**Hand-over after the customer visit: filter and battery-tab welding cell**

The customer tacks foil, tabs and fine mesh by hand and cannot find enough welders. They want a floor-mounted six-axis industrial arm that carries a one-sided spot-welding electrode. Through their group we expect 1,000 a year.

**What it must do**
- Carry 10 kg at 1.5 m reach, measured at the wrist centre. The load's centre may lie 70 mm ahead of the tool flange and 60 mm off its axis.
- Press the electrode on the work with 150 N. Each weld takes 2 kA for 60 ms, one every 10 s. The current returns through their fixture; their transformer stands beside the robot.
- Turn at least 300° about its foot, and make a quarter turn in 1 s with full load at full reach.
- Return to a weld within ±0.1 mm.
- Pass its straight wrist, without tool and loose lead, between fixture posts 200 mm apart.
- Turn the electrode a full circle with the wrist bent up to 80° either way.

**What it meets**
- Plinth: four M16 anchors on a 290 mm square.
- Tools: ISO 9409-1-50-4-M6.
- Supply: 220 V servo cabinet, bought separately.
- Indoor air with dust and weld spatter; IP54 at the wrist.
- ISO 10218-1. The first three axes need hard stops that hold a run-in at full speed and load.

**Handling and service**
- At most 180 kg.
- Grease and motor cables are changed with the robot on its anchors.

**Cost:** €6,000 works cost for the arm without its cabinet.

**Who makes it:** an ordinary robot builder with machining, sheet-metal, paint and assembly shops. Foundries, forges, gear cutters, moulders, die casters, extruders, board makers and the drive and bearing trade are all within reach.

## Design

## What the load asks of each joint

The hardest posture is the arm stretched level with 10 kg on it. From J3 to the wrist centre is √(700² + 90²) = 706 mm, so the load's centre lies 645 + 706 + 130 + 70 = 1,551 mm from J2. My estimates for the moving links, still to be weighed, are 21 kg for the upper arm, 15 for the elbow, 8.6 for forearm and fork, and 3.3 for wrist and flange. J2 then holds about 460 N m and J3 about 165 N m.

At J5 the load's lever is √(200² + 60²) = 209 mm, or 20.5 N m, and the wrist's own weight adds about 2.

No weight turns J1, but it must accelerate about 70 kg m², its motor's rotor not counted. A quarter turn in 1 s with a top speed of 190°/s needs 6.3 rad/s², so 440 N m.

| Axis | Needed, N m | Motor through gearing, rated | Reducer, rated | Peak |
|---|---|---|---|---|
| J1 | 440 | 7.16 × 94.6 × 0.8 = 542 | 490 | 1,225 |
| J2 | 460 | 7.16 × 101 × 0.8 = 578 | 784 | 1,730 |
| J3 | 165 | 2.39 × 105 × 0.8 = 201 | 412 | 600 |
| J4 | 22 | 0.64 × 80 × 0.7 = 36 | 39 | 98 |
| J5 | 22 | 0.64 × 60 × 0.7 = 27 | 25 | 56 |
| J6 | 6 | 0.32 × 50 × 0.7 = 11 | 17 | 33 |

Welding loads J5 differently. The tip sits 152 mm off the J6 axis, so 150 N makes 22.8 N m. With the weight of tool and wrist that is about 28, above J5's rating but half its peak, and it lasts less than a second in ten.

## Where the motors go

| Choice | Taken | Rejected, and why |
|---|---|---|
| J1 motor | upright beside the axis, 30:90 teeth into a hollow reducer | on the axis: it blocks the cable way |
| Upper arm | hung on one side of the turret, J2 motor on the other | held on both sides: a second hub and bearing to bore in line |
| J4 motor | inside the elbow, belt 25:40 | in line: it closes the reducer's bore, which the wrist cables need |
| J5 motor | across the fork's root, belt 25:30 | in line with its reducer: about 260 mm across, and the posts stand 200 apart |
| Gearing | cycloidal at J1 to J3, strain wave at J4 to J6 | planetary: 3 arcmin of play is 1.3 mm at 1.5 m |

J2 stands 150 mm ahead of J1, and the forearm's axis 90 mm above J3. Reach is 150 + 645 + √(700² + 90²) = 1,501 mm. J3 must rise 83° from square to get there, and it has 85°.

J1 and J2 each have the same 1.5 kW motor type, J4 and J5 the same 200 W type. That is the cost aim at work: four motor types to buy, not six.

## Iron below, aluminium above

The 180 kg limit leaves room for iron in the base and turret, which is cheap and stiff. Above J2 every kilogram costs torque. J2 has about 118 N m to spare, which 17 kg more at the elbow would use up. The links there are aluminium.

The upper arm bows outward between its hubs. Its box is 78 × 108 mm with 8 mm walls where it is slimmest, a section modulus of about 65 cm³ with its rounded corners. J2's whole peak of 1,730 N m gives 27 MPa there, against about 165 MPa at yield and 60 MPa in fatigue, so stiffness matters more than strength.

| Pieces | Material | Process, and what it asks |
|---|---|---|
| Base, turret | cast iron | sand cast, milled; 1.5° draft, 2.5 mm stock |
| Upper arm, elbow, forearm, fork, tilt housing | aluminium A356 | sand cast round one core, milled; openings large enough to carry the core |
| Fork covers | aluminium A356 | gravity die cast; no core, 5° draft, 3.5 mm wall |
| J1 gears | 16MnCr5 | hobbed, case-hardened, seats ground, flanks honed |
| J4 flange, trunnion, tool flange, J1 guard tube | steel C45 | turned |
| J6 adapter, stop blocks | steel C45 | milled |
| J1 stop pin | 42CrMo4 | turned, tempered tough, ground |
| Pan, plates, brackets | steel S235 | laser cut, some bent |
| Cable straps | steel DC01 | laser cut, formed |
| Hatches, elbow lid | aluminium 5052-H32 | laser cut |
| J4 and J5 pulleys, collar, port ring, tool disc, tool bracket | aluminium 6061-T6 | turned; the bracket milled |
| Gaskets; gland, lead bush | rubber NBR | die cut; pressed |
| Buffers | TPU | sawn from bar; J1's moulded |
| J4 guard tube; insulating sleeve | acetal; phenolic laminate | turned |
| Holder; electrode | copper | turned; bent |
| Battery board | FR4 | etched, soldered |

At 1,000 a year, patterns and core boxes suit the cored links. The two covers need no core and get permanent moulds.

## Stopping a runaway

An overrun at full speed and load brings an estimated 355 J to J2's stop and 120 J to J3's. Pressed to half its length, the polyurethane resists with a mean of about 21 MPa. J2's buffer has 984 mm² of face and 18 mm of stroke, so it takes 370 J. J3's, with 531 mm² and 12 mm, takes 130 J. That is too little in hand while the links are unweighed and the plastic softens with warmth: a stop that breaks lets the arm through to whoever stands behind it. A drive that still pushes at its peak adds 1,730 × 18 / 120 = 260 J at J2, whose buffers sit 120 mm from the axis, and 600 × 12 / 94 = 77 J at J3, where they sit at 94 mm: more than either has left. Before release both kinds of buffer must be harder or larger, sized for that push, on weighed links and on plastic pressed warm and cold, and proved with their lugs at full speed and load; added length costs swing, of which J3 can spare only 2° upward.

J1 has one pin, 165 mm from the axis. The drive's peak puts 1,225 / 0.165 = 7.4 kN on it. At 45 mm above the root its Ø20 neck sees about 425 MPa, under the steel's yield point of about 750, and springs back. In a full-speed crash, ½ × 70 × 3.32² = 386 J, the neck is meant to bend, and the pin is renewed. The rotor and a drive that still pushes add to that: whether the bent pin then still catches the stop block must be worked out before release, and the pin made thicker if not.

## Getting cables past six joints

- **J1:** both harnesses lie in a loose coil in the base, 900 and 1,020 mm long, and rise through a Ø39 bore. They are tied to a tray on the rear connector plate, so they come out with it.
- **J2 and J3:** one harness goes by hose into the hollow upper arm, and by a second hose into the elbow.
- **J4:** the wrist harness twists inside a Ø23 tube through the reducer.
- **Encoders:** two lithium cells on a board in the base keep the turn counts.

The welding lead has six cores of 16 mm². Its heating current is 2,000 × √(0.06 / 10) = 155 A, or 1.6 A/mm². At 21.5 mm thick it would fill the J4 tube alone, so it runs outside in five clamps. An 880 mm free loop serves J5 and J6, and a stay on the tool keeps its pull off the terminal.

## Building and servicing it

Base, J1 unit and turret go together first, then J2 and the upper arm. The elbow and the wrist are built on the bench and join as units. Pockets in the forearm's sides admit the screws at both its ends. Harnesses are tested beforehand; split glands and fittings close round them afterwards.

J1's grease drains through a rib in the base to a plug in its side wall. The robot is lifted by an eye on the elbow.

## Check against the brief

The model doesn't yet have the harder or larger buffers that J2 and J3 need: it still has those calculated above.

| Target | Verdict |
|---|---|
| 10 kg at 1.5 m | reach met, 1,501 mm; load held within every rated torque on estimated masses |
| 150 N press | met within every joint's peak; J5, and J3 when pressing upward at full reach, briefly exceed their continuous ratings |
| 2 kA weld duty | lead at 1.6 A/mm²; heating of the uncooled electrode to be tested |
| 300° about the foot | the joint turns 330°; the hanging lead's wrap round the foot to be tested |
| Quarter turn in 1 s | about 0.7 s at peak torque, without settling, and longer if J4's bearing needs a lower acceleration; to be tested |
| ±0.1 mm | to be tested |
| 200 mm between posts | met: 174 mm over the covers, 151 the other way |
| Full electrode turn at 80° bend | to be tested; drawn 15 mm clear of the fork up to 90° |
| Plinth, tool flange, 220 V | met: four Ø18 holes on a 290 mm square, four M6 on a 50 mm circle, 220 V motors |
| IP54 wrist | to be tested: covers and drives are sealed; the trunnion and the J6 adapter sit on the tilt housing metal to metal, without gaskets, so these and the wrist's other fixed metal joints must be bedded in liquid sealant, which the model's assembly steps lack as yet, and afresh after each opening; the support bearing's outer ring has to slide, so an O-ring lies round it, 2 mm thick in a groove 1.6 mm deep: 0.4 / 2 = a fifth of squeeze; spatter on the hoses and the lead's loop to be tried, with a heat-proof sleeve if it burns them |
| ISO 10218-1, hard stops | not yet met: by calculation J2's and J3's buffers absorb the run-in only with the drive off, with 4 to 8% in hand, which is too little, and fall short while it pushes; J1 gives up its pin, whose hold in a crash with the drive still pushing isn't shown; the stops to be tested, the standard to be assessed with the cabinet |
| 180 kg | 151.5 kg estimated; to be weighed |
| Service on the anchors | met for grease and cables: J1 to J3 have plugs outside, and the harnesses come out through the connector window and hatches |
| €6,000 | not costed, which must be done before release; shared motors, iron low down and sand castings serve it |

Weak spots that remain:
- The J1 gear pair has 0.16 mm of backlash: 0.16 / 67.5 / 31.5 × 1,500 = 0.11 mm at the wrist, and 0.14 mm at the electrode's tip, 347 mm further out. Welds should be approached from one side; if they still miss ±0.1 mm, the pair needs less play.
- Bent beyond 90°, the wrist bars part of J6's turn, because the tool's tail can meet the fork.
- The two short hoses bend on about 44 mm and are wear parts. The conduit's maker has yet to confirm that radius in motion; otherwise they must be longer.
- Renewing the J1 pin means lifting the robot off its anchors.
- J4's bearing carries about 106 N m of tilt at rest, and about four times that when J2 lifts the stretched arm, about 65 kg m² with the rotor, at its peak: (1,730 − 460) / 65 × 1.55 = 30 m/s², or 3 g on top of the weight. The supplier must confirm its limit for both, and the controller's limit on the arm's acceleration is set to stay within it. The quarter turn in 1 s needs its share of that: 6.3 × 1.70 = 10.7 m/s², or 1.1 g sideways, and with the weight 106 × √(1 + 1.1²) = 158 N m. A bearing that may not carry this would cost the quarter turn, so a larger one must then take its place.

design.py (build123d, millimetres) builds the pieces and their assembly, and ends with product, the parts list, where each made piece names the folder of its shop programs. Its other words: bodies: what moves as one, the first standing still; joins: how the copies of a body hold; joints: a tree, each at 0 in the pose drawn; after: joints that move first; couples: gears, screws, belts and cables; order: each copy with the way it comes from, and how far; show: about six seconds of the product at work; stands: false if it is held, hung or bolted down; mounted: what a wall, door or bench holds; in_place: wound, tied or threaded where it sits; yearly: how many are made in a year; spec: the ratings, loads, sizes and flows of such a product; drives: what moves each axis; tools: tool points with their payload; unit: two parts of one bought reducer or screw; harnesses: wires and cables with their ends, holds and runs, cut to length; tolerances: datums, sizes and fits that matter, by piece. Part 1 of 5:

FILE: design.py
"""Six-axis industrial arm, 10 kg at 1.5 m, carrying a one-sided spot-welding electrode."""

import functools
import math
from bisect import bisect
from itertools import accumulate
from typing import NamedTuple

from build123d import *


# ---------------------------------------------------------------- kinds of feature

PITCH = {3: 0.5, 4: 0.7, 5: 0.8, 6: 1.0, 8: 1.25, 10: 1.5, 12: 1.75}  # ISO 261 coarse
CLEARANCE = {3: 3.4, 4: 4.5, 5: 5.5, 6: 6.6, 8: 9, 10: 11, 12: 13.5, 16: 18}  # ISO 273 medium
HEAD = {3: 5.5, 4: 7, 5: 8.5, 6: 10, 8: 13, 10: 16, 12: 18}  # ISO 4762 head diameters
KEY = {3: 2.5, 4: 3, 5: 4, 6: 5, 8: 6, 10: 8, 12: 10}  # ISO 4762 sockets
WAYS = {"+X": (1, 0, 0), "-X": (-1, 0, 0), "+Y": (0, 1, 0), "-Y": (0, -1, 0), "+Z": (0, 0, 1), "-Z": (0, 0, -1)}
UP, DOWN = (Align.CENTER, Align.CENTER, Align.MIN), (Align.CENTER, Align.CENTER, Align.MAX)
CENTRE = [(0, 0)]
DRAFT = 1.5  # of cast walls, in degrees
STOCK = 2.5  # left on cast faces that are machined
LEAD = 0.5  # lead-in chamfer of bores and spigots
EDGE_BREAK = 0.4  # chamfer on the large castings' open cut edges, which are drawn square; the small castings are tumbled
RING_LEAD, LIP_LEAD = (1.2, 30), (1.75, 20)  # lead-ins that an O-ring and a seal's lip ride over: depth, angle to the axis
GROUND_SLIP, SLIP, MILLED_SLIP = 0.01, 0.04, 0.12  # taken off a ground, a turned and a milled spigot's diameter
ZERO_PIN, WRIST_ZERO_PIN = 6, 4  # a gauge pin passes through a pair of holes when J1, J2, J3 or J5 stands at zero
ZERO_MARK, ZERO_MARK_LENGTH = 2, 5  # a pair of notches lines up when J4 or J6 stands at zero


class Holes(NamedTuple):
    """Like holes that go into a plane. kind: drilled, tapped, reamed, or sunk (with a flat floor)."""
    plane: Plane
    spots: list
    d: float
    depth: float
    kind: str = "drilled"
    fine: float = 0

    @property
    def pitch(self):
        return self.fine or PITCH[self.d]

    def seats(self, height=0):
        return [self.plane.location * Pos(x, y, height) for x, y in self.spots]

    def floors(self):
        return self.seats(-self.depth)


class Bore(NamedTuple):
    """A round seat that goes into a plane at its origin."""
    plane: Plane
    d: float
    depth: float
    lead: float = LEAD
    angle: float = 45


class Groove(NamedTuple):
    """An O-ring's groove in a plane, about its origin."""
    plane: Plane
    inside: float

    def seat(self):
        return self.plane.offset(CORD / 2 - GROOVE_DEPTH).location


class DowelSlot(NamedTuple):
    """A slot for a dowel that only clocks. It points at the plane's origin, in line with the pilot or the other dowel, which centres."""
    plane: Plane
    spot: tuple
    d: float
    depth: float

    def sketch(self, wider=0):
        x, y = self.spot
        with BuildSketch(self.plane) as sketch, Locations(self.spot):
            SlotCenterToCenter(2 * DOWEL_FLOAT, self.d + SLIP + 2 * wider, rotation=math.degrees(math.atan2(y, x)))
        return sketch.sketch


class Flat(NamedTuple):
    """A machined face: all that stands on the plane within this rounded rectangle is taken off."""
    plane: Plane
    length: float
    width: float
    radius: float = 10
    height: float = 6


def facing(way, x=0, y=0, z=0):
    return Plane((x, y, z), (0, 1, 0) if "X" in way else (1, 0, 0), WAYS[way])


def polar(radius, angle, about=(0, 0)):
    return about[0] + radius * math.cos(math.radians(angle)), about[1] + radius * math.sin(math.radians(angle))


def ramp(depth, angle):
    """The length of a lead-in."""
    return depth / math.tan(math.radians(angle))


def circle(d, count, start=0, about=(0, 0)):
    return [polar(d / 2, start + 360 * k / count, about) for k in range(count)]


def corners(x, y):
    return [(x, y), (-x, y), (-x, -y), (x, -y)]


def from_behind(spots):
    return [(x, -y) for x, y in spots]


def swung(plane, angle, x=0, y=0):
    return Plane(plane.location * Rot(Z=angle) * Pos(x, y))


def zero_mark(plane, rim, angle):
    return Holes(plane, [polar(rim / 2, angle)], ZERO_MARK, ZERO_MARK_LENGTH, "sunk")


# ---------------------------------------------------------------- axes and pose

SHOULDER_X, SHOULDER_Z = 150, 440  # J2, from J1 and from the floor
BASE_TOP = 176  # seat of the J1 reducer
UPPER_ARM = 645  # J2 to J3
ELBOW_RISE = 90  # J3 to the forearm's axis
FOREARM = 700  # J3 to the wrist centre
WRIST = 130  # wrist centre to the tool flange
LEAN = 7.5  # J2 forward from upright; J3 takes it back, so that the forearm is level
ROLL = 90  # J4
BEND = 105  # J5
J2_BACK, J2_FORWARD, J2_OVERRUN = 70, 95, 4  # from upright; the buffers are met so far beyond either limit
J3_DOWN, J3_UP = 75, 85  # from square to the upper arm

# ---------------------------------------------------------------- bought drives


class Servo(NamedTuple):
    """AC servo with brake and encoder. Its face is on z = 0, its shaft points up, its sockets look along x."""
    name: str
    square: float
    flange: float
    pilot: float
    pilot_height: float
    bolts: list
    bolt: int
    shaft: float
    shoulder: float
    tip: float
    key: tuple
    lengths: tuple  # stator, brake, encoder
    cap: float
    socket: tuple  # across, height
    grams: tuple  # stator, rotor, brake, encoder
    end: tuple = ()  # thread in the shaft's end, and its depth


class Cycloidal(NamedTuple):
    """Two-stage cycloidal reducer. Its case seats on z = 0, its carrier's face looks up."""
    name: str
    rim: float
    flange: float
    bolts: list
    bolt: int
    body: float
    spigot: float
    carrier: float
    face: float
    taps: list
    tap: int
    dowel: tuple
    bore: float
    grams: tuple  # case, carrier, one main bearing, seal, input


class StrainWave(NamedTuple):
    """Hollow strain wave unit with a crossed roller bearing. Its flange seats on z = 0, its output looks up."""
    name: str
    rim: float
    flange: float
    bolts: list
    bolt: int
    body: float
    depth: float
    nose: float
    output: float
    face: float
    taps: list
    shaft: float
    bore: float
    hub: float
    hub_end: float
    hub_taps: list
    grams: tuple  # housing, output, wave generator


SERVO_130 = Servo("AC servo motor 220 V 1.5 kW, 7.16 N m, 130 flange, with oil seal, 24 V brake and 17-bit multi-turn encoder",
                  square=130, flange=12, pilot=110, pilot_height=5, bolts=circle(145, 4, 45), bolt=8, shaft=22, shoulder=12, tip=55,
                  key=(8, 3), lengths=(84, 28, 30), cap=84, socket=(24, 14), grams=(4300, 1600, 1300, 300), end=(6, 15))
SERVO_80 = Servo("AC servo motor 220 V 750 W, 2.39 N m, 80 flange, with oil seal, 24 V brake and 17-bit multi-turn encoder",
                 square=80, flange=8, pilot=70, pilot_height=3, bolts=circle(90, 4, 45), bolt=6, shaft=19, shoulder=5, tip=35,
                 key=(6, 2.5), lengths=(88, 30, 24), cap=66, socket=(18, 10), grams=(1700, 600, 550, 150), end=(6, 15))
SERVO_60 = Servo("AC servo motor 220 V 200 W, 0.64 N m, 60 flange, with 24 V brake, 17-bit multi-turn encoder and flying leads",
                 square=60, flange=6, pilot=50, pilot_height=3, bolts=circle(70, 4, 45), bolt=4, shaft=14, shoulder=10, tip=30,
                 key=(5, 2), lengths=(52, 27, 21), cap=54, socket=(10, 1), grams=(560, 200, 280, 80))
SERVO_40 = Servo("AC servo motor 220 V 100 W, 0.32 N m, 40 flange, with oil seal, 24 V brake, 17-bit multi-turn encoder and flying leads",
                 square=40, flange=5, pilot=30, pilot_height=2.5, bolts=circle(46, 4, 45), bolt=3, shaft=8, shoulder=10, tip=25,
                 key=(3, 1.2), lengths=(50, 27, 19), cap=36, socket=(10, 1), grams=(330, 90, 150, 50), end=(3, 9))

TRIPLE_CIRCLE, TRIPLE_SPREAD = 98, 22  # the shoulder's nine screws stand in three groups of three
CYCLO_1 = Cycloidal("cycloidal reducer, hollow, size 50C, 32.54 to 1, 490 N m",
                    rim=228, flange=18, bolts=circle(212, 16, 11.25), bolt=8, body=196, spigot=20, carrier=182, face=54,
                    taps=[polar(82, a + step) for a in (75, 195, 315) for step in (-13, 0, 13)], tap=10, dowel=polar(82, 15), bore=66,
                    grams=(3050, 9600, 320, 60, 1150))
CYCLO_2 = Cycloidal("cycloidal reducer, size 80E, 101 to 1, 784 N m",
                    rim=222, flange=18, bolts=circle(204, 16, 11.25), bolt=8, body=188, spigot=16, carrier=160, face=54,
                    taps=[p for a in (0, 120, 240) for p in circle(TRIPLE_SPREAD, 3, a + 180, polar(TRIPLE_CIRCLE / 2, a))], tap=10,
                    dowel=(-55, 0), bore=38, grams=(4600, 6800, 280, 50, 340))
CYCLO_3 = Cycloidal("cycloidal reducer, size 42N, 105 to 1, 412 N m",
                    rim=159, flange=16, bolts=circle(145, 16, 11.25), bolt=6, body=133, spigot=16, carrier=116, face=48,
                    taps=[polar(40, a + step) for a in (90, 270) for step in (-35, 0, 35)], tap=10, dowel=(-40, 0), bore=32,
                    grams=(1850, 3750, 200, 30, 270))
WAVE_4 = StrainWave("strain wave reducer, hollow unit 25, 50 to 1, 39 N m, bore 29",
                    rim=115, flange=9, bolts=circle(102, 12), bolt=4, body=90, depth=27.5, nose=18, output=76, face=21, taps=circle(57, 12),
                    shaft=35, bore=29, hub=42, hub_end=33.5, hub_taps=circle(35.5, 6), grams=(1428, 420, 200))
WAVE_5 = StrainWave("strain wave reducer, size 20 with hollow shaft and sealed output, 50 to 1, 25 N m",
                    rim=95, flange=8, bolts=circle(84, 12), bolt=3, body=74, depth=25.5, nose=16, output=62, face=21, taps=circle(46, 8, 22.5),
                    shaft=26, bore=21, hub=34, hub_end=31.5, hub_taps=circle(27.5, 6), grams=(938, 276, 120))
WAVE_6_NAME = "strain wave reducer, size 20 flat unit with sealed output, 50 to 1, 17 N m"
WAVE_6_RIM, WAVE_6_FLANGE, WAVE_6_NOSE, WAVE_6_OUTPUT, WAVE_6_FACE, WAVE_6_SPIGOT = 70, 20, 55, 46, 32, 48
WAVE_6_BOLTS, WAVE_6_TAPS = circle(62, 8, 22.5), circle(22, 6)
WAVE_6_CAM, WAVE_6_ROOM, J6_WASHER, J6_WASHER_Z = (40, 12), 15, (12, 1.5), SERVO_40.tip + 0.3  # an end screw clamps the cam to the shaft's shoulder
CORD, GROOVE_DEPTH, GROOVE_WIDTH = 2, 1.6, 2.5  # O-rings, squeezed by a fifth
STRETCHED = {"J1 case O-ring": 190, "J2 case O-ring": 180, "J3 case O-ring": 126, "Support O-ring": 57}  # bores as sold: 1.5 to 3% of stretch keeps each in its groove, or tight on the support bearing
PLUG_RING, HUB_WASHER = (10.2, 14, 1), (10.5, 18, 1.6)  # DIN 7603 A and ISO 7092: bore, outside, thickness
DOWEL, DOWEL_LENGTH = 8, 16
DOWEL_FLOAT, DOWEL_SLOT_DEPTH = 0.5, 9  # a dowel's room either way along its slot, and the depth of a casting's slot for a carrier's dowel
CASE_STEP, OIL_SEAL, MAIN_BEARING, SPIGOT_RING, CARRIER_THREAD = 4, 7, (6, 12), -8, 16  # within a cycloidal reducer
LIP_PRESS = 0.5  # how far its shaft widens a seal's lip, a side
J2_INPUT, J3_INPUT, END_WASHER = 84, 87, (32, 3)  # the input gears' ends, from the motor's face

# J1 spur stage
MODULE, PINION_TEETH, GEAR_TEETH, BACKLASH = 1.5, 30, 90, 0.08
J1_MOTOR_ANGLE = 135
J1_MOTOR_AT = polar(MODULE * (PINION_TEETH + GEAR_TEETH) / 2, J1_MOTOR_ANGLE)
PINION_LENGTH, PINION_FACE, PINION_HUB = 44, 18, 38
GEAR_Z, GEAR_FACE, GEAR_BORE = 250, 14, 47
SUN_TOP, SUN_BOLTS = 64, circle(55.5, 8)
GEAR_SEAT = Bore(facing("-Z"), SUN_TOP, 4)
SUN_END = GEAR_Z + GEAR_SEAT.depth - BASE_TOP
GEAR_HOLES = Holes(facing("+Z", z=GEAR_FACE), SUN_BOLTS, CLEARANCE[4], GEAR_FACE - GEAR_SEAT.depth)
SUN_BEARING, GEAR_BEARING = (65, 85, 10), (70, 90, 10)  # 6813 in the carrier, 6814 in the turret: bore, outside, width
RACE, GEAR_SHOULDER, GEAR_FLOAT = 6, 18, 0.2  # an inner ring's outside over its bore; the upper bearing's seat on the gear; end play

# HTD 5M belt stages
BELT_PITCH, BELT_WIDTH, BELT_BACK, BELT_LAND = 5, 9, 1.17, 0.57
BELT_TOOTH = [(0.58, 1.94), (1.07, 1.61), (1.44, 0.97), (1.6, 0)]
PULLEY_FACE, PULLEY_GROOVE, PULLEY_GROOVE_DEPTH = 11, 3.2, 2.2
MOTOR_TEETH, J4_TEETH, J5_TEETH = 25, 40, 30
J4_BELT_TEETH, J5_BELT_TEETH = 60, 70
J4_CENTRES, J5_CENTRES = 67.7, 106.2
MOTOR_PULLEY_HUB = 7
PULLEY_SCREW_Z = SERVO_60.shoulder + 4
BELT_PLANE = SERVO_60.shoulder + MOTOR_PULLEY_HUB + 1 + PULLEY_FACE / 2  # from the motor's face
MOTOR_PLATE = (88, 60, 4)
MOTOR_PLATE_BOLTS, MOTOR_PLATE_SLIDE = corners(38, 14), 4
PLATE_WASHER = (5.3, 10, 1)  # ISO 7089, 300 HV: bore, outside, thickness; it bridges a slot under each screw's head
MOTOR_PLATE_TAPS = Holes(facing("+Z", z=MOTOR_PLATE[2]), SERVO_60.bolts, SERVO_60.bolt, MOTOR_PLATE[2], "tapped")

# ---------------------------------------------------------------- loom, hose and stops


class Saddle(NamedTuple):
    """A steel strap on two screws."""
    bore: float
    span: float
    bolts: list
    bolt: int
    slot: tuple = ()


LOOM_CLAMP, LEAD_CLAMP = Saddle(39, 84, [(0, 34), (0, -34)], 5, (22, 7)), Saddle(28, 58, [(0, 23), (0, -23)], 4)
CLAMP_SHEET, CLAMP_WIDTH, CLAMP_BEND, CLAMP_CORNER, CLAMP_PINCH = 1.5, 20, 2, 6, 0.5
ANGLE_SHEET = 3  # of the bent brackets; their inner radius is one thickness
# Each hose ends in a fitting that is closed round the finished harness: ribs lock in the conduit's corrugations, and a slit insert grips the bundle
FITTING_NAME = "divisible flange fitting for corrugated conduit NW29, PA6, with face seal and slit strain-relief insert 10 to 13"
FITTING_FLANGE, FITTING_THICK, FITTING_EAR, FITTING_BOLTS = 52, 6, 12, circle(56, 2)
FITTING_BODY, FITTING_NECK, FITTING_SOCKET, FITTING_WAY = (42, 14), (28, 25), (35, 11), 17  # diameter, depth behind the flange
FITTING_INSERT, FITTING_GRIP = (22, -23, -13), 12
TIE_EYE, TIE_SLOT, TIE_SLOT_DEPTH = (32, 8), (14, 8), 10  # a cast lug that a harness is tied to
# The J1 gland is a rubber spool in two like halves. One disc shuts the cable way; a screw squeezes the middle on both harnesses, against a bracket
GLAND_DISC, GLAND_BLOCK, GLAND_WAYS, GLAND_SQUEEZE = (48.6, 6), (42, 28, 10.4), [(-10.5, 10), (11, 12.2)], 0.4  # ways: x, bore
GLAND_PLATE, GLAND_BOLTS, GLAND_FOOT = (36, 27, 4), [(7, 23), (21, 23)], (27, 29)
GLAND_JAW = GLAND_BLOCK[2] - GLAND_SQUEEZE
GLAND_TAP = Holes(facing("+Z", z=GLAND_PLATE[2]), CENTRE, 5, GLAND_PLATE[2], "tapped")
HOSE_HEIGHT, HOSE_FOOT, HOSE_BOLTS = 34, (56, 26), [(20, 17), (-20, 17)]  # the bracket that holds the lower hose on the turret
HOSE_BRACKET_TAPS = Holes(facing("-Y", z=HOSE_HEIGHT), FITTING_BOLTS, 4, ANGLE_SHEET, "tapped")


class Buffer(NamedTuple):
    """A polyurethane block on one screw, whose head lies more than half the block's length under the face."""
    side: float  # radial
    high: float
    length: float
    floor: float
    screw: int
    sink: float

    def holes(self):
        return (Holes(facing("+Z", z=self.length), CENTRE, self.sink, self.length - self.floor, "sunk"),
                Holes(facing("+Z", z=self.floor), CENTRE, CLEARANCE[self.screw], self.floor))


# An overrun at full speed and reach with 10 kg brings 355 J to J2's stop and 120 J to J3's, with the rotor and the fall over the stroke. The lugs cover the buffers' whole faces.
# Pressed to half, 55 Shore D resists with a mean 21 MPa: the buffers take 370 and 130 J, and the lugs stay 4 and 3 short of the screws' heads.
J2_BUFFER, J3_BUFFER, BUFFER_CORNER = Buffer(36, 32, 36, 6, 8, 14), Buffer(26, 24, 24, 4, 5, 10), 4
STOP_BLOCK, STOP_SHOULDER = (36, 34, 38), 8  # radial, along the swing, high; a milled shoulder in the casting takes the blow
STOP_RADIUS, STOP_ANGLES = 120, (-64, 200)  # J2, from level
STOP_BOLTS, BUFFER_HEIGHT = [(10.5, 9), (10.5, -9)], 22
STOP_BOSS, STOP_BOSS_LENGTH = [(-19, STOP_SHOULDER), (21, STOP_SHOULDER), (21, -25), (-8, -50), (-19, -50)], 58  # slopes back into the ear
STOP_HOLES = Holes(facing("+Z", z=STOP_BLOCK[2]), STOP_BOLTS, CLEARANCE[8], STOP_BLOCK[2])
STOP_TAP = Holes(facing("+Y", 0, STOP_BLOCK[1] / 2, BUFFER_HEIGHT), CENTRE, J2_BUFFER.screw, STOP_BLOCK[1], "tapped")
# The J1 stop's pin bears the drive's peak, 7.4 kN. In a crash at full speed, 380 J, its neck bends 22 degrees at 24 kN and it is then renewed;
# its thicker shank stays straight, and presses on the iron with 90 MPa
STOP_PIN, STOP_PIN_SHANK, STOP_PIN_SEAT, STOP_PIN_PROUD, STOP_PIN_FILLET = 20, 25, 80, 49, 1.5
J1_BUFFER, J1_BUFFER_BORE = 32, 28


def lug_face(stop, lean, side):
    """The ends of the face, in the upper arm's x and z, that lies flat on a J2 buffer when the arm leans so far."""
    face = side * (STOP_BLOCK[1] / 2 + J2_BUFFER.length)
    return [tuple(swung(Plane.XY, stop + lean - 90, STOP_RADIUS + reach, face).origin)[:2] for reach in (-J2_BUFFER.side / 2, J2_BUFFER.side / 2)]


# ---------------------------------------------------------------- base

FOOT, FOOT_HEIGHT, FOOT_CORNER, ANCHORS = 350, 20, 36, 290
BASE_FLOOR, BASE_ROOF = BASE_TOP - CYCLO_1.spigot, 146
DRUM = [(0, 5), (134, 5), (128, 156, 18), (118, 170, 6), (117, BASE_TOP + STOCK), (95.5, BASE_TOP + STOCK),
        (94.5, BASE_FLOOR + STOCK, 3), (0, BASE_FLOOR + STOCK)]
DRUM_ROOM = [(0, -STOCK), (124, -STOCK), (119, BASE_ROOF, 14), (0, BASE_ROOF)]
GUSSET, GUSSET_THICK = [(120, 10), (186, 10), (183, 24), (120, 95)], 12
BOX_REAR, BOX_WIDTH, BOX_TOP = -208, 142, 144
PANEL_Z, PANEL_WINDOW, PANEL = 76, (116, 110), (136, 132)
PANEL_SHEET, LID_SHEET = 4, 3
GASKET, GASKET_GAP = 1, 0.8  # flat gaskets, squeezed by a fifth
PANEL_BOLTS = [(y, z) for y in (-63, 63) for z in (-48, 0, 48)]
PAN, PAN_SHEET = 276, 4
BASE_SOLE = Flat(facing("-Z", x=-9), 420, FOOT + 10)
BASE_PAN_SEAT = Bore(facing("-Z"), PAN + 1, 9, 0)
BASE_PAN_TAPS = Holes(facing("-Z", z=BASE_PAN_SEAT.depth), circle(262, 4, 45), 4, 7.5, "tapped")
BASE_ANCHOR_HOLES = Holes(facing("-Z"), corners(ANCHORS / 2, ANCHORS / 2), CLEARANCE[16], FOOT_HEIGHT)
BASE_DOWEL_HOLES = Holes(facing("-Z"), [(0, 157), (0, -157)], 10, FOOT_HEIGHT, "reamed")
BASE_ANCHOR_SINKS = Holes(facing("+Z", z=FOOT_HEIGHT), BASE_ANCHOR_HOLES.spots, 32, 1.5, "sunk")
BASE_RIM = Flat(facing("+Z", z=BASE_TOP), 238, 238, 119)
BASE_SEAT = Bore(BASE_RIM.plane, CYCLO_1.body, CYCLO_1.spigot, *RING_LEAD)
J1_TUBE, J1_TUBE_BORE, J1_TUBE_FLANGE, J1_TUBE_LENGTH = 45, 39, 54, 144
BASE_TUBE_SEAT = Bore(facing("+Z", z=BASE_FLOOR), J1_TUBE_FLANGE, 6)
BASE_TUBE_WAY = Bore(facing("+Z", z=BASE_FLOOR - BASE_TUBE_SEAT.depth), 44, 6, 0)
BASE_CASE_TAPS = Holes(BASE_RIM.plane, CYCLO_1.bolts, CYCLO_1.bolt, 14, "tapped")
BASE_FIXTURE_HOLES = Holes(BASE_RIM.plane, CYCLO_1.bolts[::2], 6.8, 31)  # every other one goes through, for the milling fixture
J1_STOP_X, J1_STOP_POST = 160, (82, 66)
BASE_STOP_PAD = Flat(facing("+Z", J1_STOP_X - 7, 0, BASE_TOP), J1_STOP_POST[0] + 8, J1_STOP_POST[1] + 10)
STOP_PIN_X = 165  # pin and buffer lift out past the turret's skirt
BASE_STOP_HOLE = Holes(facing("+Z", STOP_PIN_X, 0, BASE_TOP), CENTRE, STOP_PIN_SHANK, STOP_PIN_SEAT, "reamed")
STOP_HOLE_POINT = [(0, 0), *(((STOP_PIN_SHANK - 0.5) / 2, z) for z in (0, -0.6)), (0, -5)]  # the drill runs on below the reamer
BASE_DRIFT_HOLE = Holes(facing("-Z", STOP_PIN_X), CENTRE, 14, BASE_TOP - STOP_PIN_SEAT)  # lets the air out from under the stop pin, and a drift in to renew it
J1_ZERO_RADIUS, J1_ZERO_ANGLE, ZERO_POST = 145, -80, (38, 32, 202)
BASE_ZERO = Holes(facing("+Z", z=ZERO_POST[2]), [polar(J1_ZERO_RADIUS, J1_ZERO_ANGLE)], ZERO_PIN, 12, "reamed")
DRAIN_Z, DRAIN_WELL, DRAIN_FACE, DRAIN_RIB = 145, 86, 126, 22  # J1's grease drains through a rib under the roof to a plug in the far wall
BASE_DRAIN_WELL = Holes(BASE_TUBE_SEAT.plane, [(0, DRAIN_WELL)], 6.8, BASE_FLOOR - DRAIN_Z)
BASE_DRAIN_PAD = Flat(facing("+Y", 0, DRAIN_FACE, DRAIN_Z + 10), 80, 40, 1)
BASE_DRAIN = Holes(facing("+Y", 0, DRAIN_FACE, DRAIN_Z), CENTRE, 10, 10, "tapped", 1)
BASE_DRAIN_WAY = Holes(BASE_DRAIN.plane, CENTRE, 8, DRAIN_FACE - DRAIN_WELL + 4)
BASE_EARTH_PAD, BASE_EARTH_BOSS = Flat(facing("-X", -88, -24, 120), 24, 20, 1), (20, 16, 44)  # faces the connector window
BASE_EARTH_TAP = Holes(BASE_EARTH_PAD.plane, CENTRE, 4, 10, "tapped")
BASE_PANEL_FACE = Flat(facing("-X", BOX_REAR, 0, PANEL_Z), 156, 166, 10, 8)
BASE_PANEL_TAPS = Holes(BASE_PANEL_FACE.plane, PANEL_BOLTS, 4, 10, "tapped")

# connector plate and battery board; the plate's y runs downward
SOCKET_AT, SOCKET_BODY, SOCKET_CUTOUT, SOCKET_INSERT = (0, 28), (113, 43, 29), (82, 35), 12  # size 16B bulkhead housing, EN 175301-801
SOCKET_MODULES, SOCKET_MOUTH, SOCKET_FLANGE = (80, 34), 12, 4.5  # the flange with its gasket
SOCKET_NAME = "heavy-duty connector, bulkhead housing size 16B, modular: 9 crimp contacts 400 V 40 A, 24 of 250 V 10 A, 18 for signals, two leading PE terminals"
PANEL_SOCKET_TAPS = Holes(facing("+Z", *SOCKET_AT, PANEL_SHEET), corners(51.5, 16), 4, PANEL_SHEET, "tapped")
BOARD, BOARD_CORNER, BOARD_AT, BOARD_BOLTS, STANDOFF = (106, 50, 1.6), 3, (0, -26), corners(49, 21), 10
CELL_ROW, CELL_PEGS = 9.5, [(-23.25, 6), (23.25, -6)]  # two AA holders
PANEL_BOARD_TAPS = Holes(facing("+Z", *BOARD_AT, PANEL_SHEET), BOARD_BOLTS, 3, PANEL_SHEET, "tapped")
EARTH_BOSS = [(0, 0), (8, 0), (11, -21), (0, -21)]
RING_TERMINAL, LOCK_WASHER = 1, (4.3, 8, 0.5)  # DIN 6798 A
# Both harnesses are tied to a tray on the connector plate, and come out of the window with it
BRIDGE_Z, BRIDGE_SHEET, BRIDGE_EAR, BRIDGE_EAR_AT = 25, 2, (11, 36), 48.5
BRIDGE_BOLTS = [(side * BRIDGE_EAR_AT, z) for side in (-1, 1) for z in (16, 30)]
BRIDGE_NOSE, BRIDGE_ROOT = (32, 116), (10, 28)  # half width and reach; the near and far edges of the bar between the ears
BRIDGE_TIES = [swung(facing("+Z", x, 100, BRIDGE_SHEET), 120) for x in (15, -15)]
BRIDGE_SLOT, BRIDGE_SLOT_AT = (8, 3), 6
PANEL_BRIDGE_TAPS = Holes(facing("+Z", 0, PANEL_Z - BRIDGE_Z, PANEL_SHEET), from_behind(BRIDGE_BOLTS), 3, PANEL_SHEET, "tapped")

# ---------------------------------------------------------------- turret

TURRET_SOLE = BASE_TOP + CYCLO_1.face
SKIRT_Z, DECK, MOTOR_DECK, GEAR_ROOF = 243, 300, 304, GEAR_Z + GEAR_SHOULDER
PILOT = 3  # depth of the recesses that centre a casting on a carrier
SKIRT = [(0, TURRET_SOLE - PILOT - STOCK), (97, TURRET_SOLE - PILOT - STOCK), (99, 284, 4), (109, 284, 4), (133, 250, 4), (134, SKIRT_Z),
         (147, SKIRT_Z), (146.5, 253, 4), (136, 259, 10), (113, DECK, 12), (0, DECK)]
GEAR_ROOM, PINION_ROOM, PINION_FLOOR, CABLE_WAY = 142, 58, 235, 43
SKIRT_ROOM = [(0, SKIRT_Z), (138, SKIRT_Z), (136, 250), (112, 290), (0, 290)]  # all that lies under the middle of the skirt's wall
EAR_FRONT, EAR_SEAT, EAR_MOTOR = 5, 30, 70  # y of the ear's faces
EAR = [(0, EAR_FRONT), (120, EAR_FRONT, 3), (120, 60, 16), (90, 60, 2), (88, EAR_MOTOR + STOCK), (0, EAR_MOTOR + STOCK)]
EAR_ROOM = [(0, -20), (109.5, -20), (109.5, EAR_SEAT - STOCK, 2), (91.5, EAR_SEAT - STOCK), (91.5, 45.5, 2), (52.5, 45.5), (52.5, 80), (0, 80)]
NECK = [(256, 98, 132, -16, 52, 2.5), (272, 84, 160, -20, 64, 3), (290, 34, 184, -12, 65, 3.5), (312, 28, 206, 0, 62, 4),
        (340, 29, 224, 7, 58, 5), (375, 30, 238, 8, 56, 5), (425, 35, 244, 10, 48, 5)]  # z, x0, x1, y0, y1, fullness
EYE, EYE_Y, EYE_THICK = [(-72, 290), (-68, 368, 24), (-24, 406, 14), (-7, 406, 8), (-5, 290)], -49, 14  # for lashing; the robot is lifted by the elbow's eye
J1_LUG, J1_LUG_TOP = (-148, 60, 68), 274  # x, length, width
ZERO_PAD = (140, 26, 46, 16)  # radius, length, width, height
J2_ZERO_RADIUS, J2_ZERO_ANGLE, ZERO_FIN, ZERO_FIN_THICK = 134, 83, [(113, -22), (176, 0, 6), (113, 22)], 16
TURRET_HUB = Flat(facing("-Z", z=TURRET_SOLE - PILOT), 204, 204, 102)
TURRET_SUMP = Flat(facing("-Z", *J1_MOTOR_AT, TURRET_SOLE - PILOT), 76, 76, 38)
TURRET_STOP_PAD = Flat(facing("-Z", -J1_STOP_X, 0, SKIRT_Z + STOP_SHOULDER), STOP_BLOCK[0] + 10, STOP_BLOCK[1] + 0.1, 5.5, STOP_SHOULDER + 1)
TURRET_STOP_TAPS = Holes(TURRET_STOP_PAD.plane, STOP_BOLTS, 8, 15, "tapped")
TURRET_PILOT = Bore(TURRET_HUB.plane, CYCLO_1.carrier, PILOT)
TURRET_HUB_GROOVE = Groove(facing("-Z", z=TURRET_SOLE), 146)
TURRET_BEARING_SEAT = Bore(facing("-Z", z=GEAR_ROOF), GEAR_BEARING[1], GEAR_BEARING[2] + GEAR_FLOAT)
TURRET_BEARING_RELIEF = Bore(TURRET_BEARING_SEAT.plane.offset(-TURRET_BEARING_SEAT.depth), GEAR_BEARING[1] - RACE, 1 - GEAR_FLOAT, 0)
TURRET_SEAL_SEAT = Bore(TURRET_BEARING_RELIEF.plane.offset(-TURRET_BEARING_RELIEF.depth), 62, 9)
TURRET_ZERO = Holes(facing("-Z", z=SKIRT_Z), from_behind(BASE_ZERO.spots), ZERO_PIN, ZERO_PAD[3], "reamed")
TURRET_HOLES = Holes(facing("-Z", z=TURRET_SOLE), from_behind(CYCLO_1.taps), CLEARANCE[10], 58)
TURRET_DOWEL = DowelSlot(TURRET_HOLES.plane, *from_behind([CYCLO_1.dowel]), DOWEL, DOWEL_SLOT_DEPTH)
TURRET_SINKS = Holes(facing("+Z", z=MOTOR_DECK + 4), CYCLO_1.taps, 17, 21, "sunk")  # the nearest stay 3 outside the motor's O-ring groove
TURRET_MOTOR_PAD = Flat(Plane((*J1_MOTOR_AT, MOTOR_DECK), (1, 1, 0), (0, 0, 1)), 134, 134, 30)
TURRET_MOTOR_SEAT = Bore(TURRET_MOTOR_PAD.plane, SERVO_130.pilot, 6, 0)
TURRET_MOTOR_GROOVE = Groove(TURRET_MOTOR_PAD.plane, SERVO_130.pilot)  # the ring lies round the motor's pilot
TURRET_MOTOR_TAPS = Holes(TURRET_MOTOR_PAD.plane, SERVO_130.bolts, 8, 15, "tapped")
TURRET_GLAND_SEAT = Bore(facing("+Z", z=MOTOR_DECK), 48, MOTOR_DECK - TURRET_SEAL_SEAT.plane.origin.Z - TURRET_SEAL_SEAT.depth, 0)
TURRET_GLAND_PAD, GLAND_BOSS = Flat(facing("+Z", -12, -29, MOTOR_DECK), 38, 22, 5.5), 62
TURRET_GLAND_TAPS = Holes(swung(facing("+Z", 0, -GLAND_JAW, MOTOR_DECK), 180), GLAND_BOLTS, 5, 10, "tapped")
TURRET_HOSE_PAD = Flat(swung(facing("+Z", 16, -94, DECK - 1), -45), 30, HOSE_FOOT[0] + 10, 6, 3)
TURRET_HOSE_TAPS = Holes(swung(TURRET_HOSE_PAD.plane, 90, 0, -HOSE_BOLTS[0][1]), HOSE_BOLTS, 5, 10, "tapped")
TURRET_FILLER_SINK = Holes(facing("+Z", 44, -34, DECK), CENTRE, 16, 1, "sunk")
TURRET_FILLER = Holes(TURRET_FILLER_SINK.plane.offset(-1), CENTRE, 10, DECK - 1 - GEAR_ROOF, "tapped", 1)
EAR_RECESS = Bore(facing("-Y", SHOULDER_X, -6, SHOULDER_Z), CYCLO_2.rim + 2, EAR_SEAT + 6, 0)
EAR_BORE = Bore(facing("-Y", SHOULDER_X, EAR_SEAT, SHOULDER_Z), CYCLO_2.body, CYCLO_2.spigot + 2, *RING_LEAD)
EAR_CASE_TAPS = Holes(EAR_BORE.plane, CYCLO_2.bolts, 8, 14, "tapped")
EAR_FACE = facing("-Y", SHOULDER_X, EAR_FRONT, SHOULDER_Z)
EAR_STOPS = [swung(EAR_FACE.offset(2), angle, STOP_RADIUS) for angle in STOP_ANGLES]
EAR_STOP_PADS = [Flat(swung(stop, 0, 0, side * 8), 66, STOP_BLOCK[1] + 16, 10, 16) for stop, side in zip(EAR_STOPS, (1, -1))]
EAR_STOP_TAPS = [Holes(stop, STOP_BOLTS, 8, 15, "tapped") for stop in EAR_STOPS]
EAR_ZERO = Holes(EAR_FACE, [polar(J2_ZERO_RADIUS, J2_ZERO_ANGLE)], ZERO_PIN, ZERO_FIN_THICK, "reamed")
EYE_HOLE = Holes(facing("-Y", -32, EYE_Y - EYE_THICK, 362), CENTRE, 25, EYE_THICK)
EAR_MOTOR_PAD = Flat(facing("+Y", SHOULDER_X, EAR_MOTOR, SHOULDER_Z), 186, 186, 93)
EAR_MOTOR_SEAT = Bore(EAR_MOTOR_PAD.plane, SERVO_130.pilot, EAR_MOTOR - EAR_SEAT - EAR_BORE.depth, 0)
EAR_MOTOR_GROOVE = Groove(EAR_MOTOR_PAD.plane, TURRET_MOTOR_GROOVE.inside)
EAR_MOTOR_TAPS = Holes(EAR_MOTOR_PAD.plane, SERVO_130.bolts, 8, 15, "tapped")  # blind, short of the grease room
EAR_FILLER = Holes(EAR_MOTOR_PAD.plane, [(0, 77), (0, -77)], 10, EAR_MOTOR_SEAT.depth, "tapped", 1)

# ---------------------------------------------------------------- upper arm: x runs from J2 to J3, y along the joints

ARM_ROWS = [(x, y0, y1, -half, half, n) for x, y0, y1, half, n in [
    (-97, -57, -28, 12, 5), (-90, -59, -28, 38, 5), (-75, -62, -28, 63, 6), (-50, -68, -28, 84, 6), (-20, -78, -28, 96, 6),
    (10, -92, -28, 97, 6), (45, -116, -28, 92, 6), (85, -145, -35, 83, 6), (135, -162, -56, 74, 5), (197, -173, -77, 68, 5),
    (282, -182, -96, 62, 5), (375, -186, -107, 57, 5), (465, -185, -107, 54, 5), (550, -182, -101, 54, 5), (592, -180, -98, 57, 5),
    (616, -156, -97, 63, 6), (645, -141, -97, 67, 6), (675, -136, -97, 60, 6), (695, -134, -97, 45, 6), (707, -133, -97, 26, 5),
    (711, -133, -97, 10, 5)]]
ARM_WALL, ARM_ROOM = 8, (104, 570)
SHOULDER_FACE = EAR_SEAT - CYCLO_2.face
ELBOW_SEAT = -46
ELBOW_FACE = ELBOW_SEAT - CYCLO_3.face
SHOULDER_BOSS, ELBOW_BOSS = 178, 126
SHOULDER_SCOOP, SHOULDER_FLOOR = 164, -49
ELBOW_SCOOP, ELBOW_FLOOR = 112, -121
ARM_PORTS, ARM_PORT = [swung(facing("-X", 84, -110), 90), swung(facing("+X", 587, -148), 90)], 45  # milled faces where the hoses enter the arm; the cored hole
ARM_PORT_POCKETS = [Flat(facing("-Y", port.offset(20).origin.X, port.origin.Y + FITTING_FLANGE / 2 + 0.5), 40, 84, 7.5, 64) for port in ARM_PORTS]
ARM_PORT_TAPS = [Holes(port, FITTING_BOLTS, 4, 11, "tapped") for port in ARM_PORTS]
ARM_TIE = facing("+Y", 392, -160, 12)  # behind the hatch
ARM_LUG_Y = -2
ARM_LUG_SIDE = [(90, -95), (90, ARM_LUG_Y), (152, ARM_LUG_Y, 6), (180, -95)]
ARM_LUG = [(98, 0), *lug_face(STOP_ANGLES[0], J2_FORWARD + J2_OVERRUN, 1), (135, -73, 3), (147, -20, 8), (190, -14), (190, 14), (153, 17, 4), (150, 31, 3),
           *lug_face(STOP_ANGLES[1], -J2_BACK - J2_OVERRUN, -1)[::-1]]  # its front wing is drawn wide enough to meet the buffer
POINTER_X, J3_LUG_THICK, J3_LUG_REACH, J3_LUG_Y = 12, 44, 109, ELBOW_FACE + 4
ARM_POINTER = [(*row, 5) for row in [(0, -38, 24, -48, 38), (44, -33, 22.5, -40, 30), (58, -29, 22, -32, 24), (68, -24, 21.5, -22, 19), (80, -20, 21, -16.5, 16),
                                     (104, -18, 20, -14.5, 14.5), (J3_LUG_REACH, -15, 18.5, -11, 12)]]  # grows out of the hub, overhangs the J3 ring and meets the upward stop
J3_LUG_ANGLE = 60  # a second lug, behind the hub, meets the downward stop
J3_LUG = [polar(40, J3_LUG_ANGLE), (*polar(J3_LUG_REACH, J3_LUG_ANGLE), 3), (63, 94, 3), (65.5, 0), (19, 0)]
ARM_ZEROS = [Holes(facing("+Y", 0, ARM_LUG_Y), [polar(J2_ZERO_RADIUS, 90 - J2_ZERO_ANGLE)], ZERO_PIN, 12, "reamed"),
             Holes(facing("+Y", UPPER_ARM, J3_LUG_Y + J3_LUG_THICK / 2), [(POINTER_X, 94)], ZERO_PIN, J3_LUG_THICK, "reamed")]
ARM_HUBS = [Flat(facing("+Y", 0, SHOULDER_FACE + PILOT), 186, 186, 93), Flat(facing("+Y", UPPER_ARM, ELBOW_FACE + PILOT), 138, 138, 69, 26)]
ARM_LUG_FACES = [Flat(facing("+Y", UPPER_ARM + x, J3_LUG_Y + 18, z), *size) for x, z, size in ((POINTER_X, -84, (84, 60)), (50, 50, (50, 108)))]  # 3 clear of the elbow
ARM_PILOTS = [Bore(hub.plane, unit.carrier, PILOT) for hub, unit in zip(ARM_HUBS, (CYCLO_2, CYCLO_3))]
ARM_GROOVES = [Groove(hub.plane.offset(-PILOT), 48) for hub in ARM_HUBS]  # inside the screws
ARM_DOWELS = [DowelSlot(hub.plane.offset(-PILOT), unit.dowel, DOWEL, DOWEL_SLOT_DEPTH) for hub, unit in zip(ARM_HUBS, (CYCLO_2, CYCLO_3))]
ARM_SINKS = [Holes(facing("-Y", 0, SHOULDER_FLOOR), CYCLO_2.taps + CENTRE, 20, 3, "sunk"),
             Holes(facing("-Y", UPPER_ARM, ELBOW_FLOOR), CYCLO_3.taps + CENTRE, 20, 2, "sunk")]
ARM_HOLES = [Holes(sink.plane.offset(-sink.depth), sink.spots[:-1], CLEARANCE[10], 27) for sink in ARM_SINKS]
ARM_FILLERS = [Holes(holes.plane, CENTRE, 10, 27, "tapped", 1) for holes in ARM_HOLES]
ARM_CLAMP_PADS = [Flat(facing("-Y", 156, -170), 36, 104), Flat(facing("-Y", 537, -185), 36, 104)]
ARM_CLAMP_TAPS = [Holes(pad.plane, LOOM_CLAMP.bolts, 5, 10, "tapped") for pad in ARM_CLAMP_PADS]
HATCH, HATCH_WINDOW, HATCH_SHEET = (140, 70), (104, 42), 2
ARM_HATCH_PAD = Flat(facing("+Y", 425, -103), 152, 86)
ARM_HATCH_TAPS = Holes(ARM_HATCH_PAD.plane, corners(60, 26), 4, 9.5, "tapped")
ARM_EARTH_SINK = Holes(ARM_HATCH_PAD.plane.offset(-60), CENTRE, 20, 2, "sunk")
ARM_EARTH_TAP = Holes(ARM_EARTH_SINK.plane.offset(-2), CENTRE, 4, 10, "tapped")

# ---------------------------------------------------------------- elbow: origin on J3, x along the forearm

ELBOW_HALF, ELBOW_WALL, ELBOW_EDGE = 69, 7, 19
ELBOW_REAR, ELBOW_NOSE, J3_MOTOR_FACE, BARREL_FLOOR = 5, 193, 15, -5
ELBOW_SIDE = [(-40, 30, 24), (-40, 200, 24), (166, 200, 44), (186, 130, 90), (186, 8, 24), (146, 8, 24), (122, -10, 40), (50, -36, 24)]
ELBOW_ROOM = [(16, 30, 14), (16, 193, 14), (161, 193, 36), (178, 130, 80), (177, 15, 17), (143, 15, 30), (119, -3, 30), (70, -21, 14)]
BARREL = [(0, -ELBOW_HALF), (86, -ELBOW_HALF), (88, 0), (86, 54, 3), (80, 54, 2), (78.5, J3_MOTOR_FACE + STOCK, 2), (0, J3_MOTOR_FACE + STOCK)]
BARREL_ROOM = [(0, -72), (79, -72), (78, ELBOW_SEAT - STOCK, 2), (64, ELBOW_SEAT - STOCK), (62, BARREL_FLOOR, 4), (32, BARREL_FLOOR), (33, 22), (0, 22)]
NOSE = [(0, 160), (72, 160), (67, 188, 4), (64, 202), (0, 202)]
HATCH_Z, ELBOW_WINDOW, ELBOW_LID = 145, (110, 90), (134, 106)
PORT_AT, PORT_RING, PORT_SPIGOT, PORT_FLANGE = (50, 135), 68, 48, 7
PORT_SINK, PORT_TURN = 5.5, -20  # ring and screws stay out of the way of the upper arm's lugs
LOOM_SKEW = 25  # the loom crosses the elbow's top toward the far side
J4_PLATE_X = 122
J4_MOTOR_Z = ELBOW_RISE + J4_CENTRES
ELBOW_RECESS = Bore(facing("-Y", y=-ELBOW_HALF), CYCLO_3.rim + 3, ELBOW_SEAT + ELBOW_HALF, 0)
ELBOW_BORE = Bore(facing("-Y", y=ELBOW_SEAT), CYCLO_3.body, CYCLO_3.spigot + 2, *RING_LEAD)
ELBOW_CASE_TAPS = Holes(ELBOW_BORE.plane, CYCLO_3.bolts, 6, 16, "tapped")
ELBOW_FIXTURE_HOLES = Holes(ELBOW_BORE.plane.offset(STOCK), CYCLO_3.bolts[2::4], 5, 69)  # four of them go through, for the milling fixture
ELBOW_PORT_PAD = Flat(swung(facing("-Y", PORT_AT[0], PORT_SINK - ELBOW_HALF, PORT_AT[1]), PORT_TURN), 70, 70, 35, PORT_SINK + 2)
ELBOW_PORT = Bore(ELBOW_PORT_PAD.plane, PORT_SPIGOT, 12)
ELBOW_PORT_TAPS = Holes(ELBOW_PORT_PAD.plane, circle(61, 4, 45), 3, 10, "tapped")
ELBOW_MOTOR_PAD = Flat(facing("+Y", y=J3_MOTOR_FACE), 128, 128, 64)
ELBOW_MOTOR_SEAT = Bore(ELBOW_MOTOR_PAD.plane, SERVO_80.pilot, J3_MOTOR_FACE - BARREL_FLOOR + 1)
ELBOW_MOTOR_GROOVE = Groove(ELBOW_MOTOR_PAD.plane, SERVO_80.pilot + 4)
ELBOW_MOTOR_TAPS = Holes(ELBOW_MOTOR_PAD.plane, SERVO_80.bolts, 6, 13.5, "tapped")  # blind, short of the grease room
ELBOW_FILLER = Holes(ELBOW_MOTOR_PAD.plane, [(0, 51), (0, -51)], 10, J3_MOTOR_FACE - BARREL_FLOOR, "tapped", 1)
OUTLET_NAME = "divisible cable gland M32x1.5, polyamide, with slit two-hole seal"  # for the J3 motor's two leads
OUTLET_FLATS, OUTLET_THREAD, OUTLET_HEX, OUTLET_NUT, OUTLET_HEIGHT, OUTLET_BORE = 36, 8, 7, (8, 20), 30, 21
OUTLET_SEAL, OUTLET_WAYS = (26, 8, 27), [(-5, 5.6), (5, 3.5)]  # ways: x, bore
ELBOW_OUTLET_SINK = Bore(facing("+Y", 62, ELBOW_HALF, 104), 44, 1, 0)
ELBOW_OUTLET = Holes(ELBOW_OUTLET_SINK.plane.offset(-ELBOW_OUTLET_SINK.depth), CENTRE, 32, ELBOW_WALL - ELBOW_OUTLET_SINK.depth, "tapped", 1.5)
ELBOW_TIES = [(swung(facing("+Z", 54, 0, 92), 90), 34), (facing("+Z", 84, 4, 84), 104)]  # behind the hose port and before the J4 tube: top, height
ELBOW_EARTH_PAD, ELBOW_EARTH_BOSS = Flat(facing("-X", 14, 0, 112), ELBOW_WINDOW[0] - 2, 22, 10.5), (22, 30, 46)  # in the window's lower corners
ELBOW_EARTH_TAPS = Holes(ELBOW_EARTH_PAD.plane, [(-43, 2), (43, 2)], 4, 10, "tapped")
ELBOW_NOSE_FACE = Flat(facing("+X", ELBOW_NOSE, 0, ELBOW_RISE), 140, 140, 70)
ELBOW_NOSE_BORE = Bore(ELBOW_NOSE_FACE.plane, WAVE_4.body, 24)
ELBOW_NOSE_TAPS = Holes(ELBOW_NOSE_FACE.plane, WAVE_4.bolts, 4, 13.5, "tapped")
ELBOW_LID_FACE = Flat(facing("-X", ELBOW_REAR, 0, HATCH_Z + 5), 164, 120)
ELBOW_LID_TAPS = Holes(facing("-X", ELBOW_REAR, 0, HATCH_Z), corners(61.5, 30), 4, 10, "tapped")
ELBOW_CLAMP_PAD = Flat(facing("+Z", 60, 0, 198.5), 112, 116)
ELBOW_CLAMP_TAPS = [Holes(Plane(ELBOW_CLAMP_PAD.plane.location * Rot(Z=LOOM_SKEW) * Pos(x, 0)), LOOM_CLAMP.bolts, 5, 8.5, "tapped") for x in (-30, 30)]
ELBOW_PLATE_PAD = Flat(facing("-X", J4_PLATE_X, 0, J4_MOTOR_Z - 4), 102, 68)
ELBOW_PLATE_TAPS = Holes(facing("-X", J4_PLATE_X, 0, J4_MOTOR_Z), MOTOR_PLATE_BOLTS, 5, 13, "tapped")

ELBOW_RIB, ELBOW_RIB_HALF = [(112, 178, 5), (118, 197, 5), (171, 204, 40), (190, 140, 5), (160, 140, 5)], 17
ELBOW_CHEEK, CHEEK_RISE = [(141, 48, 12), (141, 116, 40), (155, 176, 12), (215, 176), (215, 48)], (1, 2.5)  # a raised band round the nose: forward, sideways
SIGHT_SINK = Holes(facing("-Y", 166, -ELBOW_HALF - 3, 68), CENTRE, 16, 6, "sunk")  # a plugged hole, to look at the J4 belt
SIGHT_HOLE = Holes(SIGHT_SINK.plane.offset(-SIGHT_SINK.depth), CENTRE, 10, 8, "tapped", 1)
BELT_HATCH = (66, 102)  # through it the J4 belt is hooked on and plucked
ELBOW_HATCH_PAD = Flat(facing("+Y", 138, ELBOW_HALF + 1, ELBOW_RISE), BELT_HATCH[0] + 8, BELT_HATCH[1] + 8)
BELT_WINDOW = Flat(ELBOW_HATCH_PAD.plane.offset(-ELBOW_WALL - 2), 40, 78, 11, ELBOW_WALL + 2)
ELBOW_HATCH_TAPS = Holes(ELBOW_HATCH_PAD.plane, corners(25, 43), 4, ELBOW_WALL + 1, "tapped")
ELBOW_ZERO = Holes(ELBOW_RECESS.plane, [ARM_ZEROS[1].spots[0][::-1]], ZERO_PIN, 9, "reamed")
J3_STOP_ANGLE, J3_STOP_SPREAD, J3_STOP_RADIUS, J3_STOP_Y = 249, 22, 94, -83.5  # one lug with two buffers, met 1 to 2 degrees beyond either limit
J3_STOP_LUG = [(80, -10, 4), (111, -22.5, 5), (111, 22.5, 5), (80, 10, 4)]  # runs along the barrel to the parting, so that it draws
ELBOW_STOP_PADS = [Flat(Plane(swung(facing("-Y", y=J3_STOP_Y), J3_STOP_ANGLE + side * J3_STOP_SPREAD, J3_STOP_RADIUS, -side * J3_BUFFER.length).location * Rot(X=-side * 90)),
                        J3_BUFFER.side + 20, J3_BUFFER.high + 1, 1, 14) for side in (1, -1)]
ELBOW_STOP_TAPS = [Holes(pad.plane, CENTRE, J3_BUFFER.screw, 10, "tapped") for pad in ELBOW_STOP_PADS]
# With J2 3 degrees back and J3 70 degrees down, this eye stands over the centre of mass and the robot hangs upright
LIFTING_EYE, LIFTING_EYE_ANGLE, LIFTING_EYE_THICK = [(68, -48, 4), (138, -23, 26), (138, 23, 26), (68, 48, 4)], 170, 18
LIFTING_HOLE = Holes(facing("+Y", y=LIFTING_EYE_THICK / 2), [polar(112, -LIFTING_EYE_ANGLE)], 25, LIFTING_EYE_THICK)

# ---------------------------------------------------------------- J4 and forearm: z along the forearm

COLLAR, COLLAR_LENGTH, COLLAR_FLOOR = 122, 47, 14
J4_SEAT = ELBOW_NOSE + COLLAR_FLOOR
J4_FLANGE, J4_FLANGE_THICK, J4_SPIGOT = 114, 13, 72
FOREARM_ROOT = J4_SEAT + WAVE_4.face + J4_FLANGE_THICK
FORK_NECK = 205  # from the wrist centre back to the forearm
FOREARM_LENGTH = FOREARM - FORK_NECK - FOREARM_ROOT
FOREARM_SIDE = [(0, -8), (60, -8), (60, 28, 24), (40, 60, 50), (30.5, 238, 9), (41, 247, 5), (41, 266), (0, 266)]
FOREARM_ROOM = [(0, -30), (33, -30), (33, 60, 50), (22, 226, 40), (21, 290), (0, 290)]
ROOT_BOLTS, TIP_BOLTS, TIP_SPIGOT = circle(100, 4), circle(70, 4), 54
ROOT_GRIP, TIP_GRIP = 18, 8
FOREARM_ROOT_FACE = Flat(facing("-Z"), 126, 126, 63)
FOREARM_PILOT = Bore(FOREARM_ROOT_FACE.plane, J4_SPIGOT, PILOT + 0.1)
FOREARM_ROOT_HOLES = Holes(FOREARM_ROOT_FACE.plane, ROOT_BOLTS, CLEARANCE[8], ROOT_GRIP)
FOREARM_TIP_FACE = Flat(facing("+Z", z=FOREARM_LENGTH + PILOT), 88, 88, 44)
FOREARM_TIP_HOLES = Holes(facing("+Z", z=FOREARM_LENGTH), TIP_BOLTS, CLEARANCE[6], TIP_GRIP)
LINK_DOWEL, ADAPTER_DOWEL, BRACKET_DOWEL = (6, 12), (4, 10), (3, 12)  # diameter, length; pressed in by half their length
DOWEL_POSITION = 0.02  # the zone that each hole of a pair of dowels lies in
ROOT_DOWEL, TIP_DOWEL = [polar(50, 45)], [polar(35, 45)]  # they clock the forearm and the fork
FOREARM_ROOT_DOWEL = Holes(FOREARM_ROOT_FACE.plane, from_behind(ROOT_DOWEL), LINK_DOWEL[0], LINK_DOWEL[1] / 2 + 0.5, "reamed")
FOREARM_TIP_DOWEL = Holes(FOREARM_TIP_HOLES.plane, TIP_DOWEL, LINK_DOWEL[0], LINK_DOWEL[1] / 2, "reamed")
J4_FLANGE_DOWEL = Holes(facing("+Z", z=J4_FLANGE_THICK), ROOT_DOWEL, LINK_DOWEL[0], LINK_DOWEL[1] / 2, "reamed")
COLLAR_MARK, FOREARM_MARK = zero_mark(facing("+Z", z=COLLAR_LENGTH), COLLAR, 0), zero_mark(FOREARM_ROOT_FACE.plane, 2 * FOREARM_SIDE[1][0], ROLL)
FOREARM_POCKETS = {way: [Flat(Plane(Vector(WAYS[way]) * 42.5 + (0, 0, ROOT_GRIP + 24), (0, 0, 1), WAYS[way]), 48, 24, 5, 19),
                         Flat(Plane(Vector(WAYS[way]) * 29.5 + (0, 0, FOREARM_LENGTH - TIP_GRIP - 20), (0, 0, 1), WAYS[way]), 40, 21, 5, 13)]
                   for way in ("+X", "+Y", "-X", "-Y")}
J4_FLANGE_SINKS = Holes(facing("+Z", z=J4_FLANGE_THICK + PILOT), WAVE_4.taps, 8, 5, "sunk")
J4_FLANGE_HOLES = Holes(J4_FLANGE_SINKS.plane.offset(-5), WAVE_4.taps, CLEARANCE[4], 11)
J4_FLANGE_TAPS = Holes(facing("+Z", z=J4_FLANGE_THICK), ROOT_BOLTS, 8, J4_FLANGE_THICK, "tapped")
J4_TUBE, J4_TUBE_BORE, J4_TUBE_FLANGE, J4_TUBE_LENGTH = 27, 23, 44, 114
J4_TUBE_TAPS = Holes(J4_FLANGE_TAPS.plane, circle(36, 3), 3, 6, "tapped")
J4_TUBE_HOLES = Holes(facing("-Z"), J4_TUBE_TAPS.spots, CLEARANCE[3], PILOT)
J4_PULLEY_LENGTH = J4_SEAT - WAVE_4.hub_end - (J4_PLATE_X - MOTOR_PLATE[2] + BELT_PLANE - PULLEY_FACE / 2)
PULLEY_CUP, PULLEY_WEB = 4, 4
J4_PULLEY_HOLES = Holes(facing("+Z", z=PULLEY_WEB), WAVE_4.hub_taps, CLEARANCE[3], PULLEY_WEB)
J5_PULLEY_HOLES = Holes(facing("+Z", z=PULLEY_WEB), WAVE_5.hub_taps, CLEARANCE[3], PULLEY_WEB)
